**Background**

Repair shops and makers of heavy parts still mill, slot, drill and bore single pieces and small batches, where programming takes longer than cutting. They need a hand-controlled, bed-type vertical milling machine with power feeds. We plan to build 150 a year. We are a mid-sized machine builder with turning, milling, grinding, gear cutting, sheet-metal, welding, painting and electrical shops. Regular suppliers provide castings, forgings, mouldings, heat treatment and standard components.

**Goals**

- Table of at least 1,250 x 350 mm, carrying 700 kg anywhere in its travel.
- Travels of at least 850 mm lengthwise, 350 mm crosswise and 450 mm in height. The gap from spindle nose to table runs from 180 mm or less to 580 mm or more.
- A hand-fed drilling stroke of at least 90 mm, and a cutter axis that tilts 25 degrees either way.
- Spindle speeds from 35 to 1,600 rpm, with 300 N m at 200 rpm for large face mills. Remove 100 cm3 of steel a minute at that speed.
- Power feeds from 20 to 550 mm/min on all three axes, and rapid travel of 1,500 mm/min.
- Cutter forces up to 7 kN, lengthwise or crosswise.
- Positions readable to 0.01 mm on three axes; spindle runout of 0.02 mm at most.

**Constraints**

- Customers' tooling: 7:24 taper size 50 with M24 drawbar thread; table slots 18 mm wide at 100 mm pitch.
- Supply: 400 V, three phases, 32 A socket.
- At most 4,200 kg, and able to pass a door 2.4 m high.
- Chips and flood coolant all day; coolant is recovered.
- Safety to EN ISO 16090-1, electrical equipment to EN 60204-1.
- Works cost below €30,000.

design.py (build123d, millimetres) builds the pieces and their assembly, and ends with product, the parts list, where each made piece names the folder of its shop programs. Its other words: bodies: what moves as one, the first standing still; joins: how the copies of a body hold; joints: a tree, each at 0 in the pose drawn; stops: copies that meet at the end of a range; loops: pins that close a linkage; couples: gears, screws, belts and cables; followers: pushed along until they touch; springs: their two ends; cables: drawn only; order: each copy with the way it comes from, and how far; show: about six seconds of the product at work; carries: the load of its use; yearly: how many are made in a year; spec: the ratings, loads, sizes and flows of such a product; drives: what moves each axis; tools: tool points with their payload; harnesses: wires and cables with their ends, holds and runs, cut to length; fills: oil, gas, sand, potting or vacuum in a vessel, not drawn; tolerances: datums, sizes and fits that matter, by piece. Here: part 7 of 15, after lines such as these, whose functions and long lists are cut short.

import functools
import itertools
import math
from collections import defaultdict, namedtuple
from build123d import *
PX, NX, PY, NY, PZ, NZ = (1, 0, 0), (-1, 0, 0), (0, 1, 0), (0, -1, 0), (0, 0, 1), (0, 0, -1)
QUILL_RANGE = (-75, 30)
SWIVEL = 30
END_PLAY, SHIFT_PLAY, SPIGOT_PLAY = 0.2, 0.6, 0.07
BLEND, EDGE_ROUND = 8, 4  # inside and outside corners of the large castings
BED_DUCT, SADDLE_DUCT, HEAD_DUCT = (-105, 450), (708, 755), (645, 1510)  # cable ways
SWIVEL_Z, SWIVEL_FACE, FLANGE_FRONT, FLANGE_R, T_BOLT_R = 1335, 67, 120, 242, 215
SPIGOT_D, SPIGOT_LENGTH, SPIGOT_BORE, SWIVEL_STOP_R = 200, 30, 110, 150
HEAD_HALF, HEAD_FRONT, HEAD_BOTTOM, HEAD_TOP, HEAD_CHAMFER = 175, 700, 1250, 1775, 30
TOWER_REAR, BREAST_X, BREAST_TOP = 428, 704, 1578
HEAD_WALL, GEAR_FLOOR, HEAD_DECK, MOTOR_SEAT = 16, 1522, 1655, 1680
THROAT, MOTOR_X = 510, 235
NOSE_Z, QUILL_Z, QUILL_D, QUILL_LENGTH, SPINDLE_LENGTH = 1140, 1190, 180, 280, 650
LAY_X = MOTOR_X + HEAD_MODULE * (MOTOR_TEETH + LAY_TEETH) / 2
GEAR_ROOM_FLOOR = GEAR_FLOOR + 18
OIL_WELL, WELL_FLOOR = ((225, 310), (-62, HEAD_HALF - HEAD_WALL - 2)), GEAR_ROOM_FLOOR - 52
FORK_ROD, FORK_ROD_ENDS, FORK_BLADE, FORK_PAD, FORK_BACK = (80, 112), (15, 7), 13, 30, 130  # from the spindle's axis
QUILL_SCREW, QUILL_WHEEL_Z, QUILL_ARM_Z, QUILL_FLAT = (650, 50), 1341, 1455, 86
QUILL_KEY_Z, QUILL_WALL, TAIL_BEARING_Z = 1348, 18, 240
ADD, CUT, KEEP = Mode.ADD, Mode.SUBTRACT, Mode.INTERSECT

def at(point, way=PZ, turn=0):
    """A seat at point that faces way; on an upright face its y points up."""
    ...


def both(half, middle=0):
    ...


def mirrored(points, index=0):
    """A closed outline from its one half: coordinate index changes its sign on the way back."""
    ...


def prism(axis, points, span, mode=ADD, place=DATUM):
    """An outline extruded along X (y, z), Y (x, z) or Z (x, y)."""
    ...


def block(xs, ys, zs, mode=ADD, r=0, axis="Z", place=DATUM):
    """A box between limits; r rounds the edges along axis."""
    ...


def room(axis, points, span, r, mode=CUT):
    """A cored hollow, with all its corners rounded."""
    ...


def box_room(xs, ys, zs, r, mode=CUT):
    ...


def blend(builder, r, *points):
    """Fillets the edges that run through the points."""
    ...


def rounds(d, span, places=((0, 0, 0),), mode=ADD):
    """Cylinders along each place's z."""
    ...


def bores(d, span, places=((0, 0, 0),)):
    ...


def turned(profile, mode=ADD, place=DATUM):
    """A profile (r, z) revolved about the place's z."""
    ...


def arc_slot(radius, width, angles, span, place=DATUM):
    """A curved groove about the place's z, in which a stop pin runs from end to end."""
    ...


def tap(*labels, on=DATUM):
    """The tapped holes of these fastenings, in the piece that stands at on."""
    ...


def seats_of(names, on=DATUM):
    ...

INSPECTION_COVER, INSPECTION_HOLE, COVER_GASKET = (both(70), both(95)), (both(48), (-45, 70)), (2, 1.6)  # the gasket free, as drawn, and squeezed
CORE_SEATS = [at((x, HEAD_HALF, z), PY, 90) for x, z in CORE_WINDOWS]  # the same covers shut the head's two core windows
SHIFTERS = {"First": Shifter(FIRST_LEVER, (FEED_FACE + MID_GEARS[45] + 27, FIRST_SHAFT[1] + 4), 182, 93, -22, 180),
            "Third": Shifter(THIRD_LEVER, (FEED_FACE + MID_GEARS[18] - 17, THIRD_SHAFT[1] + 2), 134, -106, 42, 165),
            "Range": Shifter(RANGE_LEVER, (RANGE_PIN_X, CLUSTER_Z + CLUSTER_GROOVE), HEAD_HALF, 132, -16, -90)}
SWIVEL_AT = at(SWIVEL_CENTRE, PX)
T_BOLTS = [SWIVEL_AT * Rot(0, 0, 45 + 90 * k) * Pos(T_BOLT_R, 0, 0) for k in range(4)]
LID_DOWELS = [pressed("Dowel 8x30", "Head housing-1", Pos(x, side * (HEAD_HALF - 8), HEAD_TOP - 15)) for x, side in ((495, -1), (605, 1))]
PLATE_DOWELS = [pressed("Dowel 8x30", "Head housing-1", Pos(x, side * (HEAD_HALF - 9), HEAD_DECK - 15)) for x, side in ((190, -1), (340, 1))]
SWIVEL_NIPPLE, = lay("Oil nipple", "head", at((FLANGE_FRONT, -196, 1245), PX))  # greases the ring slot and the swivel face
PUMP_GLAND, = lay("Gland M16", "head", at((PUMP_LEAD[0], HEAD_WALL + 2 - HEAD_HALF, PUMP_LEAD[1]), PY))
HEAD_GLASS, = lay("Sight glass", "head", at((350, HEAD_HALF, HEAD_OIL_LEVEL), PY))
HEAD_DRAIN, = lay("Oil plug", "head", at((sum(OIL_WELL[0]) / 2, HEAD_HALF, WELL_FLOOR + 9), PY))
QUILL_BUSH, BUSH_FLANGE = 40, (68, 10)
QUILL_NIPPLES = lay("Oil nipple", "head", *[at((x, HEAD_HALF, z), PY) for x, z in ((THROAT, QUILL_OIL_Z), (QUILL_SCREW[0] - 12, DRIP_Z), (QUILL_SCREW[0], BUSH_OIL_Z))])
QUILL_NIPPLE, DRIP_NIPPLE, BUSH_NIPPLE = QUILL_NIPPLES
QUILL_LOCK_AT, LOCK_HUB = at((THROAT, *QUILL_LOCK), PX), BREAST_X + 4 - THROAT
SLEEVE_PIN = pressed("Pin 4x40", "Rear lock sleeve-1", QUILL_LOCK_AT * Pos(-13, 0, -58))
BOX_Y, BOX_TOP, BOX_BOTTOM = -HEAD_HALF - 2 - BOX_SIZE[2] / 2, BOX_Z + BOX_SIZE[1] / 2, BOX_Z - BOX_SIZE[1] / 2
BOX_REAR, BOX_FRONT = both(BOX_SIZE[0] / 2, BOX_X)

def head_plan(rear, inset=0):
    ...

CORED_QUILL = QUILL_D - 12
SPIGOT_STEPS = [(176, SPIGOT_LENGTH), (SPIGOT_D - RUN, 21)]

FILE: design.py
def cast_head_housing(stock=0):
    inner, spindle = HEAD_HALF - HEAD_WALL, [(THROAT, 0)]
    with BuildPart() as head:
        prism("Z", head_plan(100), (1170, HEAD_TOP))
        prism("Y", [(90, 1160), (315, HEAD_BOTTOM, 30), (710, HEAD_BOTTOM), (710, 1150), (90, 1150)], both(HEAD_HALF), CUT)
        block((90, TOWER_REAR), both(HEAD_HALF), (HEAD_DECK, HEAD_TOP), CUT)
        prism("Y", [(HEAD_FRONT, HEAD_BOTTOM), (BREAST_X, HEAD_BOTTOM), (BREAST_X, BREAST_TOP - 2), (HEAD_FRONT, BREAST_TOP + 2)], both(141))
        turned([(0, 0), (FLANGE_R, 0), (FLANGE_R, FLANGE_FRONT - SWIVEL_FACE, 5), (0, FLANGE_FRONT - SWIVEL_FACE)], place=SWIVEL_AT)
        for d, length in SPIGOT_STEPS:
            rounds(d + 2 * stock, (-length - stock, 0), [SWIVEL_AT])
        rounds(96, (-50, 0), seats_of(["Quill wheel sleeve-1"]))
        for side in (-1, 1):  # pockets for the swivel nuts
            with BuildPart(mode=CUT) as pocket:
                block((FLANGE_FRONT, 207), (side * 125, side * 200), (1432, 1545), r=18, axis="X")
                fillet(pocket.faces().sort_by(Axis.X)[-1].edges(), 14)
            block((FLANGE_FRONT, 175), (side * 125, side * 190), (1150, 1208), CUT, r=10, axis="X")
        # Gear room, tower, rear hollow and the quill feed's chamber
        for xs, floor, r in (((225, HEAD_FRONT - HEAD_WALL), GEAR_ROOM_FLOOR, 40), ((145, 300), 1562, 20)):
            with BuildPart(mode=CUT) as gear_room:
                block(xs, both(inner - 2), (floor, HEAD_DECK), r=r)
                fillet(gear_room.edges().group_by(Axis.Z)[0], BLEND)
        box_room((FLANGE_FRONT - 2, 170), both(125), (1562, HEAD_DECK - 34), BLEND)
        prism("Z", head_plan(TOWER_REAR + HEAD_WALL, HEAD_WALL), (HEAD_DECK - 20, HEAD_TOP), CUT)
        with BuildPart(mode=CUT) as hollow:
            block((225, THROAT + 82), both(inner), (1268, GEAR_FLOOR - 12))
            bores(QUILL_D + 44, (HEAD_BOTTOM, GEAR_FLOOR), spindle)
            fillet(hollow.edges(), BLEND)
            bores(64, (-78, LOCK_HUB), [QUILL_LOCK_AT])
        prism("X", mirrored([(inner, 1226, 15), (inner, 1414, 15), (108, 1414), (108, GEAR_ROOM_FLOOR, 15)]), (FLANGE_FRONT - 20, 205), CUT)
        prism("X", mirrored([(inner, 1268, 15), (inner, 1414, 15), (108, 1414), (108, GEAR_FLOOR - 12, 15)]), (205, 250), CUT)
        room("Y", [(FLANGE_FRONT - 20, 1184), (330, 1276), (330, 1310), (FLANGE_FRONT - 20, 1310)], both(108), BLEND)
        block((THROAT + QUILL_D / 2 + QUILL_WALL, BREAST_X), (-78, 88), (1278, GEAR_FLOOR + 4), CUT, r=8, axis="X")
        with BuildPart(mode=CUT) as cheeks:  # the chamber runs out to the side walls, round the bosses of the lock and the handwheel
            prism("Z", [corner[:2] for corner in head_plan(THROAT + QUILL_D / 2 + QUILL_WALL, HEAD_WALL + 2)], (1278, GEAR_FLOOR + 4))
            fillet(cheeks.edges(), BLEND)
            bores(64, (0, LOCK_HUB), [QUILL_LOCK_AT])
            bores(92, (-100, 0), seats_of(["Quill wheel sleeve-1"]))
        block((THROAT + 40, 630), (-26, 72), (QUILL_ARM_Z - 15 + QUILL_RANGE[0], QUILL_ARM_Z + 15 + QUILL_RANGE[1]), CUT, r=3, axis="X")
        bores(162, (HEAD_DECK, HEAD_DECK + 20), [(LAY_X, 0)])  # room to lift the layshaft out
        rounds(20, (SHIFTERS["Range"].arm + 8 + END_PLAY - HEAD_HALF, -1), seats_of(["Range shift shaft-1"]))
        rounds(26, (4, 34), seats_of(["Ball plunger-3"]))
        # The oil pump's well, and the boss that leads the quill's oil across the hollow
        with BuildPart() as well_wall:
            block((205, OIL_WELL[0][1] + HEAD_WALL), (OIL_WELL[1][0] - HEAD_WALL, HEAD_HALF - 1), (WELL_FLOOR - HEAD_WALL, GEAR_FLOOR - 4), r=12)
            fillet(well_wall.edges().group_by(Axis.Z)[0], BLEND)
        with BuildPart(mode=CUT) as well:
            block(*OIL_WELL, (WELL_FLOOR, GEAR_ROOM_FLOOR + 2 * BLEND), r=40)
            fillet(well.edges().group_by(Axis.Z)[0], BLEND)
        rounds(26, (QUILL_D / 2 - HEAD_HALF, -1), seats_of([QUILL_NIPPLE]))
        # The rear hollow's core has prints in the spigot and in both side walls, and a neck from each of its arms to the core of the feed's chamber
        with BuildPart(mode=CUT):
            for seat in CORE_SEATS:
                block(*INSPECTION_HOLE, (-HEAD_WALL - 1, 0), r=10, place=seat)
            block((BOX_REAR + 10, THROAT + 72), (-HEAD_HALF, 1 - inner), (BOX_BOTTOM + 8, GEAR_FLOOR - 22), r=10, axis="Y")  # behind the button box
            for side in (-1, 1):
                block((THROAT + 78, THROAT + 112), (side * 104, side * 146), (1400, 1490), r=12, axis="X")
        # Cored holes
        with BuildPart(mode=CUT):
            rounds(SPIGOT_BORE - 12, (-SPIGOT_LENGTH - stock, 40), [SWIVEL_AT])
            rounds(CORED_QUILL, (HEAD_BOTTOM, GEAR_FLOOR - 19), spindle)
            rounds(86, (HEAD_BOTTOM, GEAR_ROOM_FLOOR), spindle)
            rounds(48, (-100, 0), seats_of(["Quill wheel sleeve-1"]))
            rounds(28, (-41, LOCK_HUB), [QUILL_LOCK_AT])
            turned([(0, 2), (62, 2, BLEND), (92, 34), (0, 34)], place=SWIVEL_AT)  # the flange is hollow from within
    return head.part


def make_head_housing():
    spindle, layshaft = [(THROAT, 0)], [(LAY_X, 0)]
    with BuildPart() as head:
        add(cast_head_housing())
        # Swivel flange
        bores(SPIGOT_BORE, (-SPIGOT_LENGTH, 40), [SWIVEL_AT])
        arc_slot(SWIVEL_STOP_R, 12.2, both(SWIVEL, 90), (0, 17), SWIVEL_AT)
        bores(17.5, (0, FLANGE_FRONT - SWIVEL_FACE), T_BOLTS)
        # Quill bore and bearing seats
        with BuildPart(mode=CUT):
            rounds(QUILL_D, (HEAD_BOTTOM, GEAR_FLOOR - 14), spindle)
            rounds(QUILL_D + 12, (0, 7), seats_of(["Quill wiper-1"]))
            rounds(100, (HEAD_BOTTOM, GEAR_ROOM_FLOOR), spindle)  # open below: first for the anvil under the sleeve's bearing, then for the seal
            rounds(110, (GEAR_FLOOR, GEAR_ROOM_FLOOR), spindle)
            rounds(62, (GEAR_FLOOR, GEAR_ROOM_FLOOR), layshaft)
            rounds(52, (GEAR_FLOOR - 2, GEAR_ROOM_FLOOR), layshaft)
        # Dowels and oil ports
        with BuildPart(mode=CUT):
            rounds(8, (-2, 15), seats_of(LID_DOWELS + PLATE_DOWELS))
            rounds(27, (-HEAD_WALL - 2, 0), seats_of([HEAD_GLASS]))
            rounds(16, (-HEAD_WALL - 2 - BLEND, 0), seats_of([HEAD_DRAIN, PUMP_GLAND]))
        # Quill key, lock and feed; range lever; cable way
        with BuildPart(mode=CUT):
            rounds(20, (-5, QUILL_WALL), seats_of(["Quill key-1"]))
            rounds(36, (-45.2, LOCK_HUB), [QUILL_LOCK_AT])
            rounds(17, (-52, 0), [QUILL_LOCK_AT])
            rounds(4.1, (-2, 14), seats_of([SLEEVE_PIN]))
            rounds(42, (HEAD_BOTTOM, 1290), [QUILL_SCREW])
            rounds(BUSH_FLANGE[0] + 1, (0, BUSH_FLANGE[1]), seats_of(["Quill screw bush-1"]))
            rounds(56, (-100, 0), seats_of(["Quill wheel sleeve-1"]))
            rounds(12, (-40, 0), seats_of(["Range shift shaft-1"]))
            rounds(12, (-FORK_ROD_ENDS[0] - 1, 0), seats_of(["Fork rod-1"]))
            rounds(10, (0, 37), seats_of(["Ball plunger-3"]))
            rounds(14, (-HEAD_HALF, 0), [at((HEAD_DUCT[0], 0, HEAD_DUCT[1]), PY)])
            rounds(24, (-HEAD_WALL - 8, 0), seats_of(["Core plug-1"]))
            rounds(10, (-10, 0), seats_of([SWIVEL_NIPPLE, *QUILL_NIPPLES]))
            rounds(5, (SWIVEL_FACE - FLANGE_FRONT, 0), seats_of([SWIVEL_NIPPLE]))
            rounds(5, (QUILL_D / 2 - 5 - HEAD_HALF, 0), seats_of([QUILL_NIPPLE]))
            rounds(4, (-HEAD_WALL - BLEND, 0), seats_of([DRIP_NIPPLE]))
            rounds(5, (QUILL_SCREW[1] - HEAD_HALF, 0), seats_of([BUSH_NIPPLE]))
        tap("Head lid", "Motor plate", "Left side cover", "Right side cover", "Name plate", "Head panel", "Quill wheel sleeve", "Button box back", "Work lamp",
            "Coolant block", "Guard bracket", "Worm wheel", "Quill screw bush", "Head oil pump", "Inspection cover", "Tie mount")
    return head.part


LID_BOSS, CORED_LID = (128, 20), 80


def cast_head_lid(stock=0):
    with BuildPart() as lid:
        prism("Z", head_plan(TOWER_REAR), (-stock, 16), place=Pos(-THROAT, 0, 0))
        chamfer(lid.edges().group_by(Axis.Z)[-1], 1)
        rounds(LID_BOSS[0], (-LID_BOSS[1] - stock, 0))
        if stock:
            blend(lid, stock, (0, LID_BOSS[0] / 2, -stock))
        bores(CORED_LID, (-LID_BOSS[1] - stock, 16))
    return lid.part
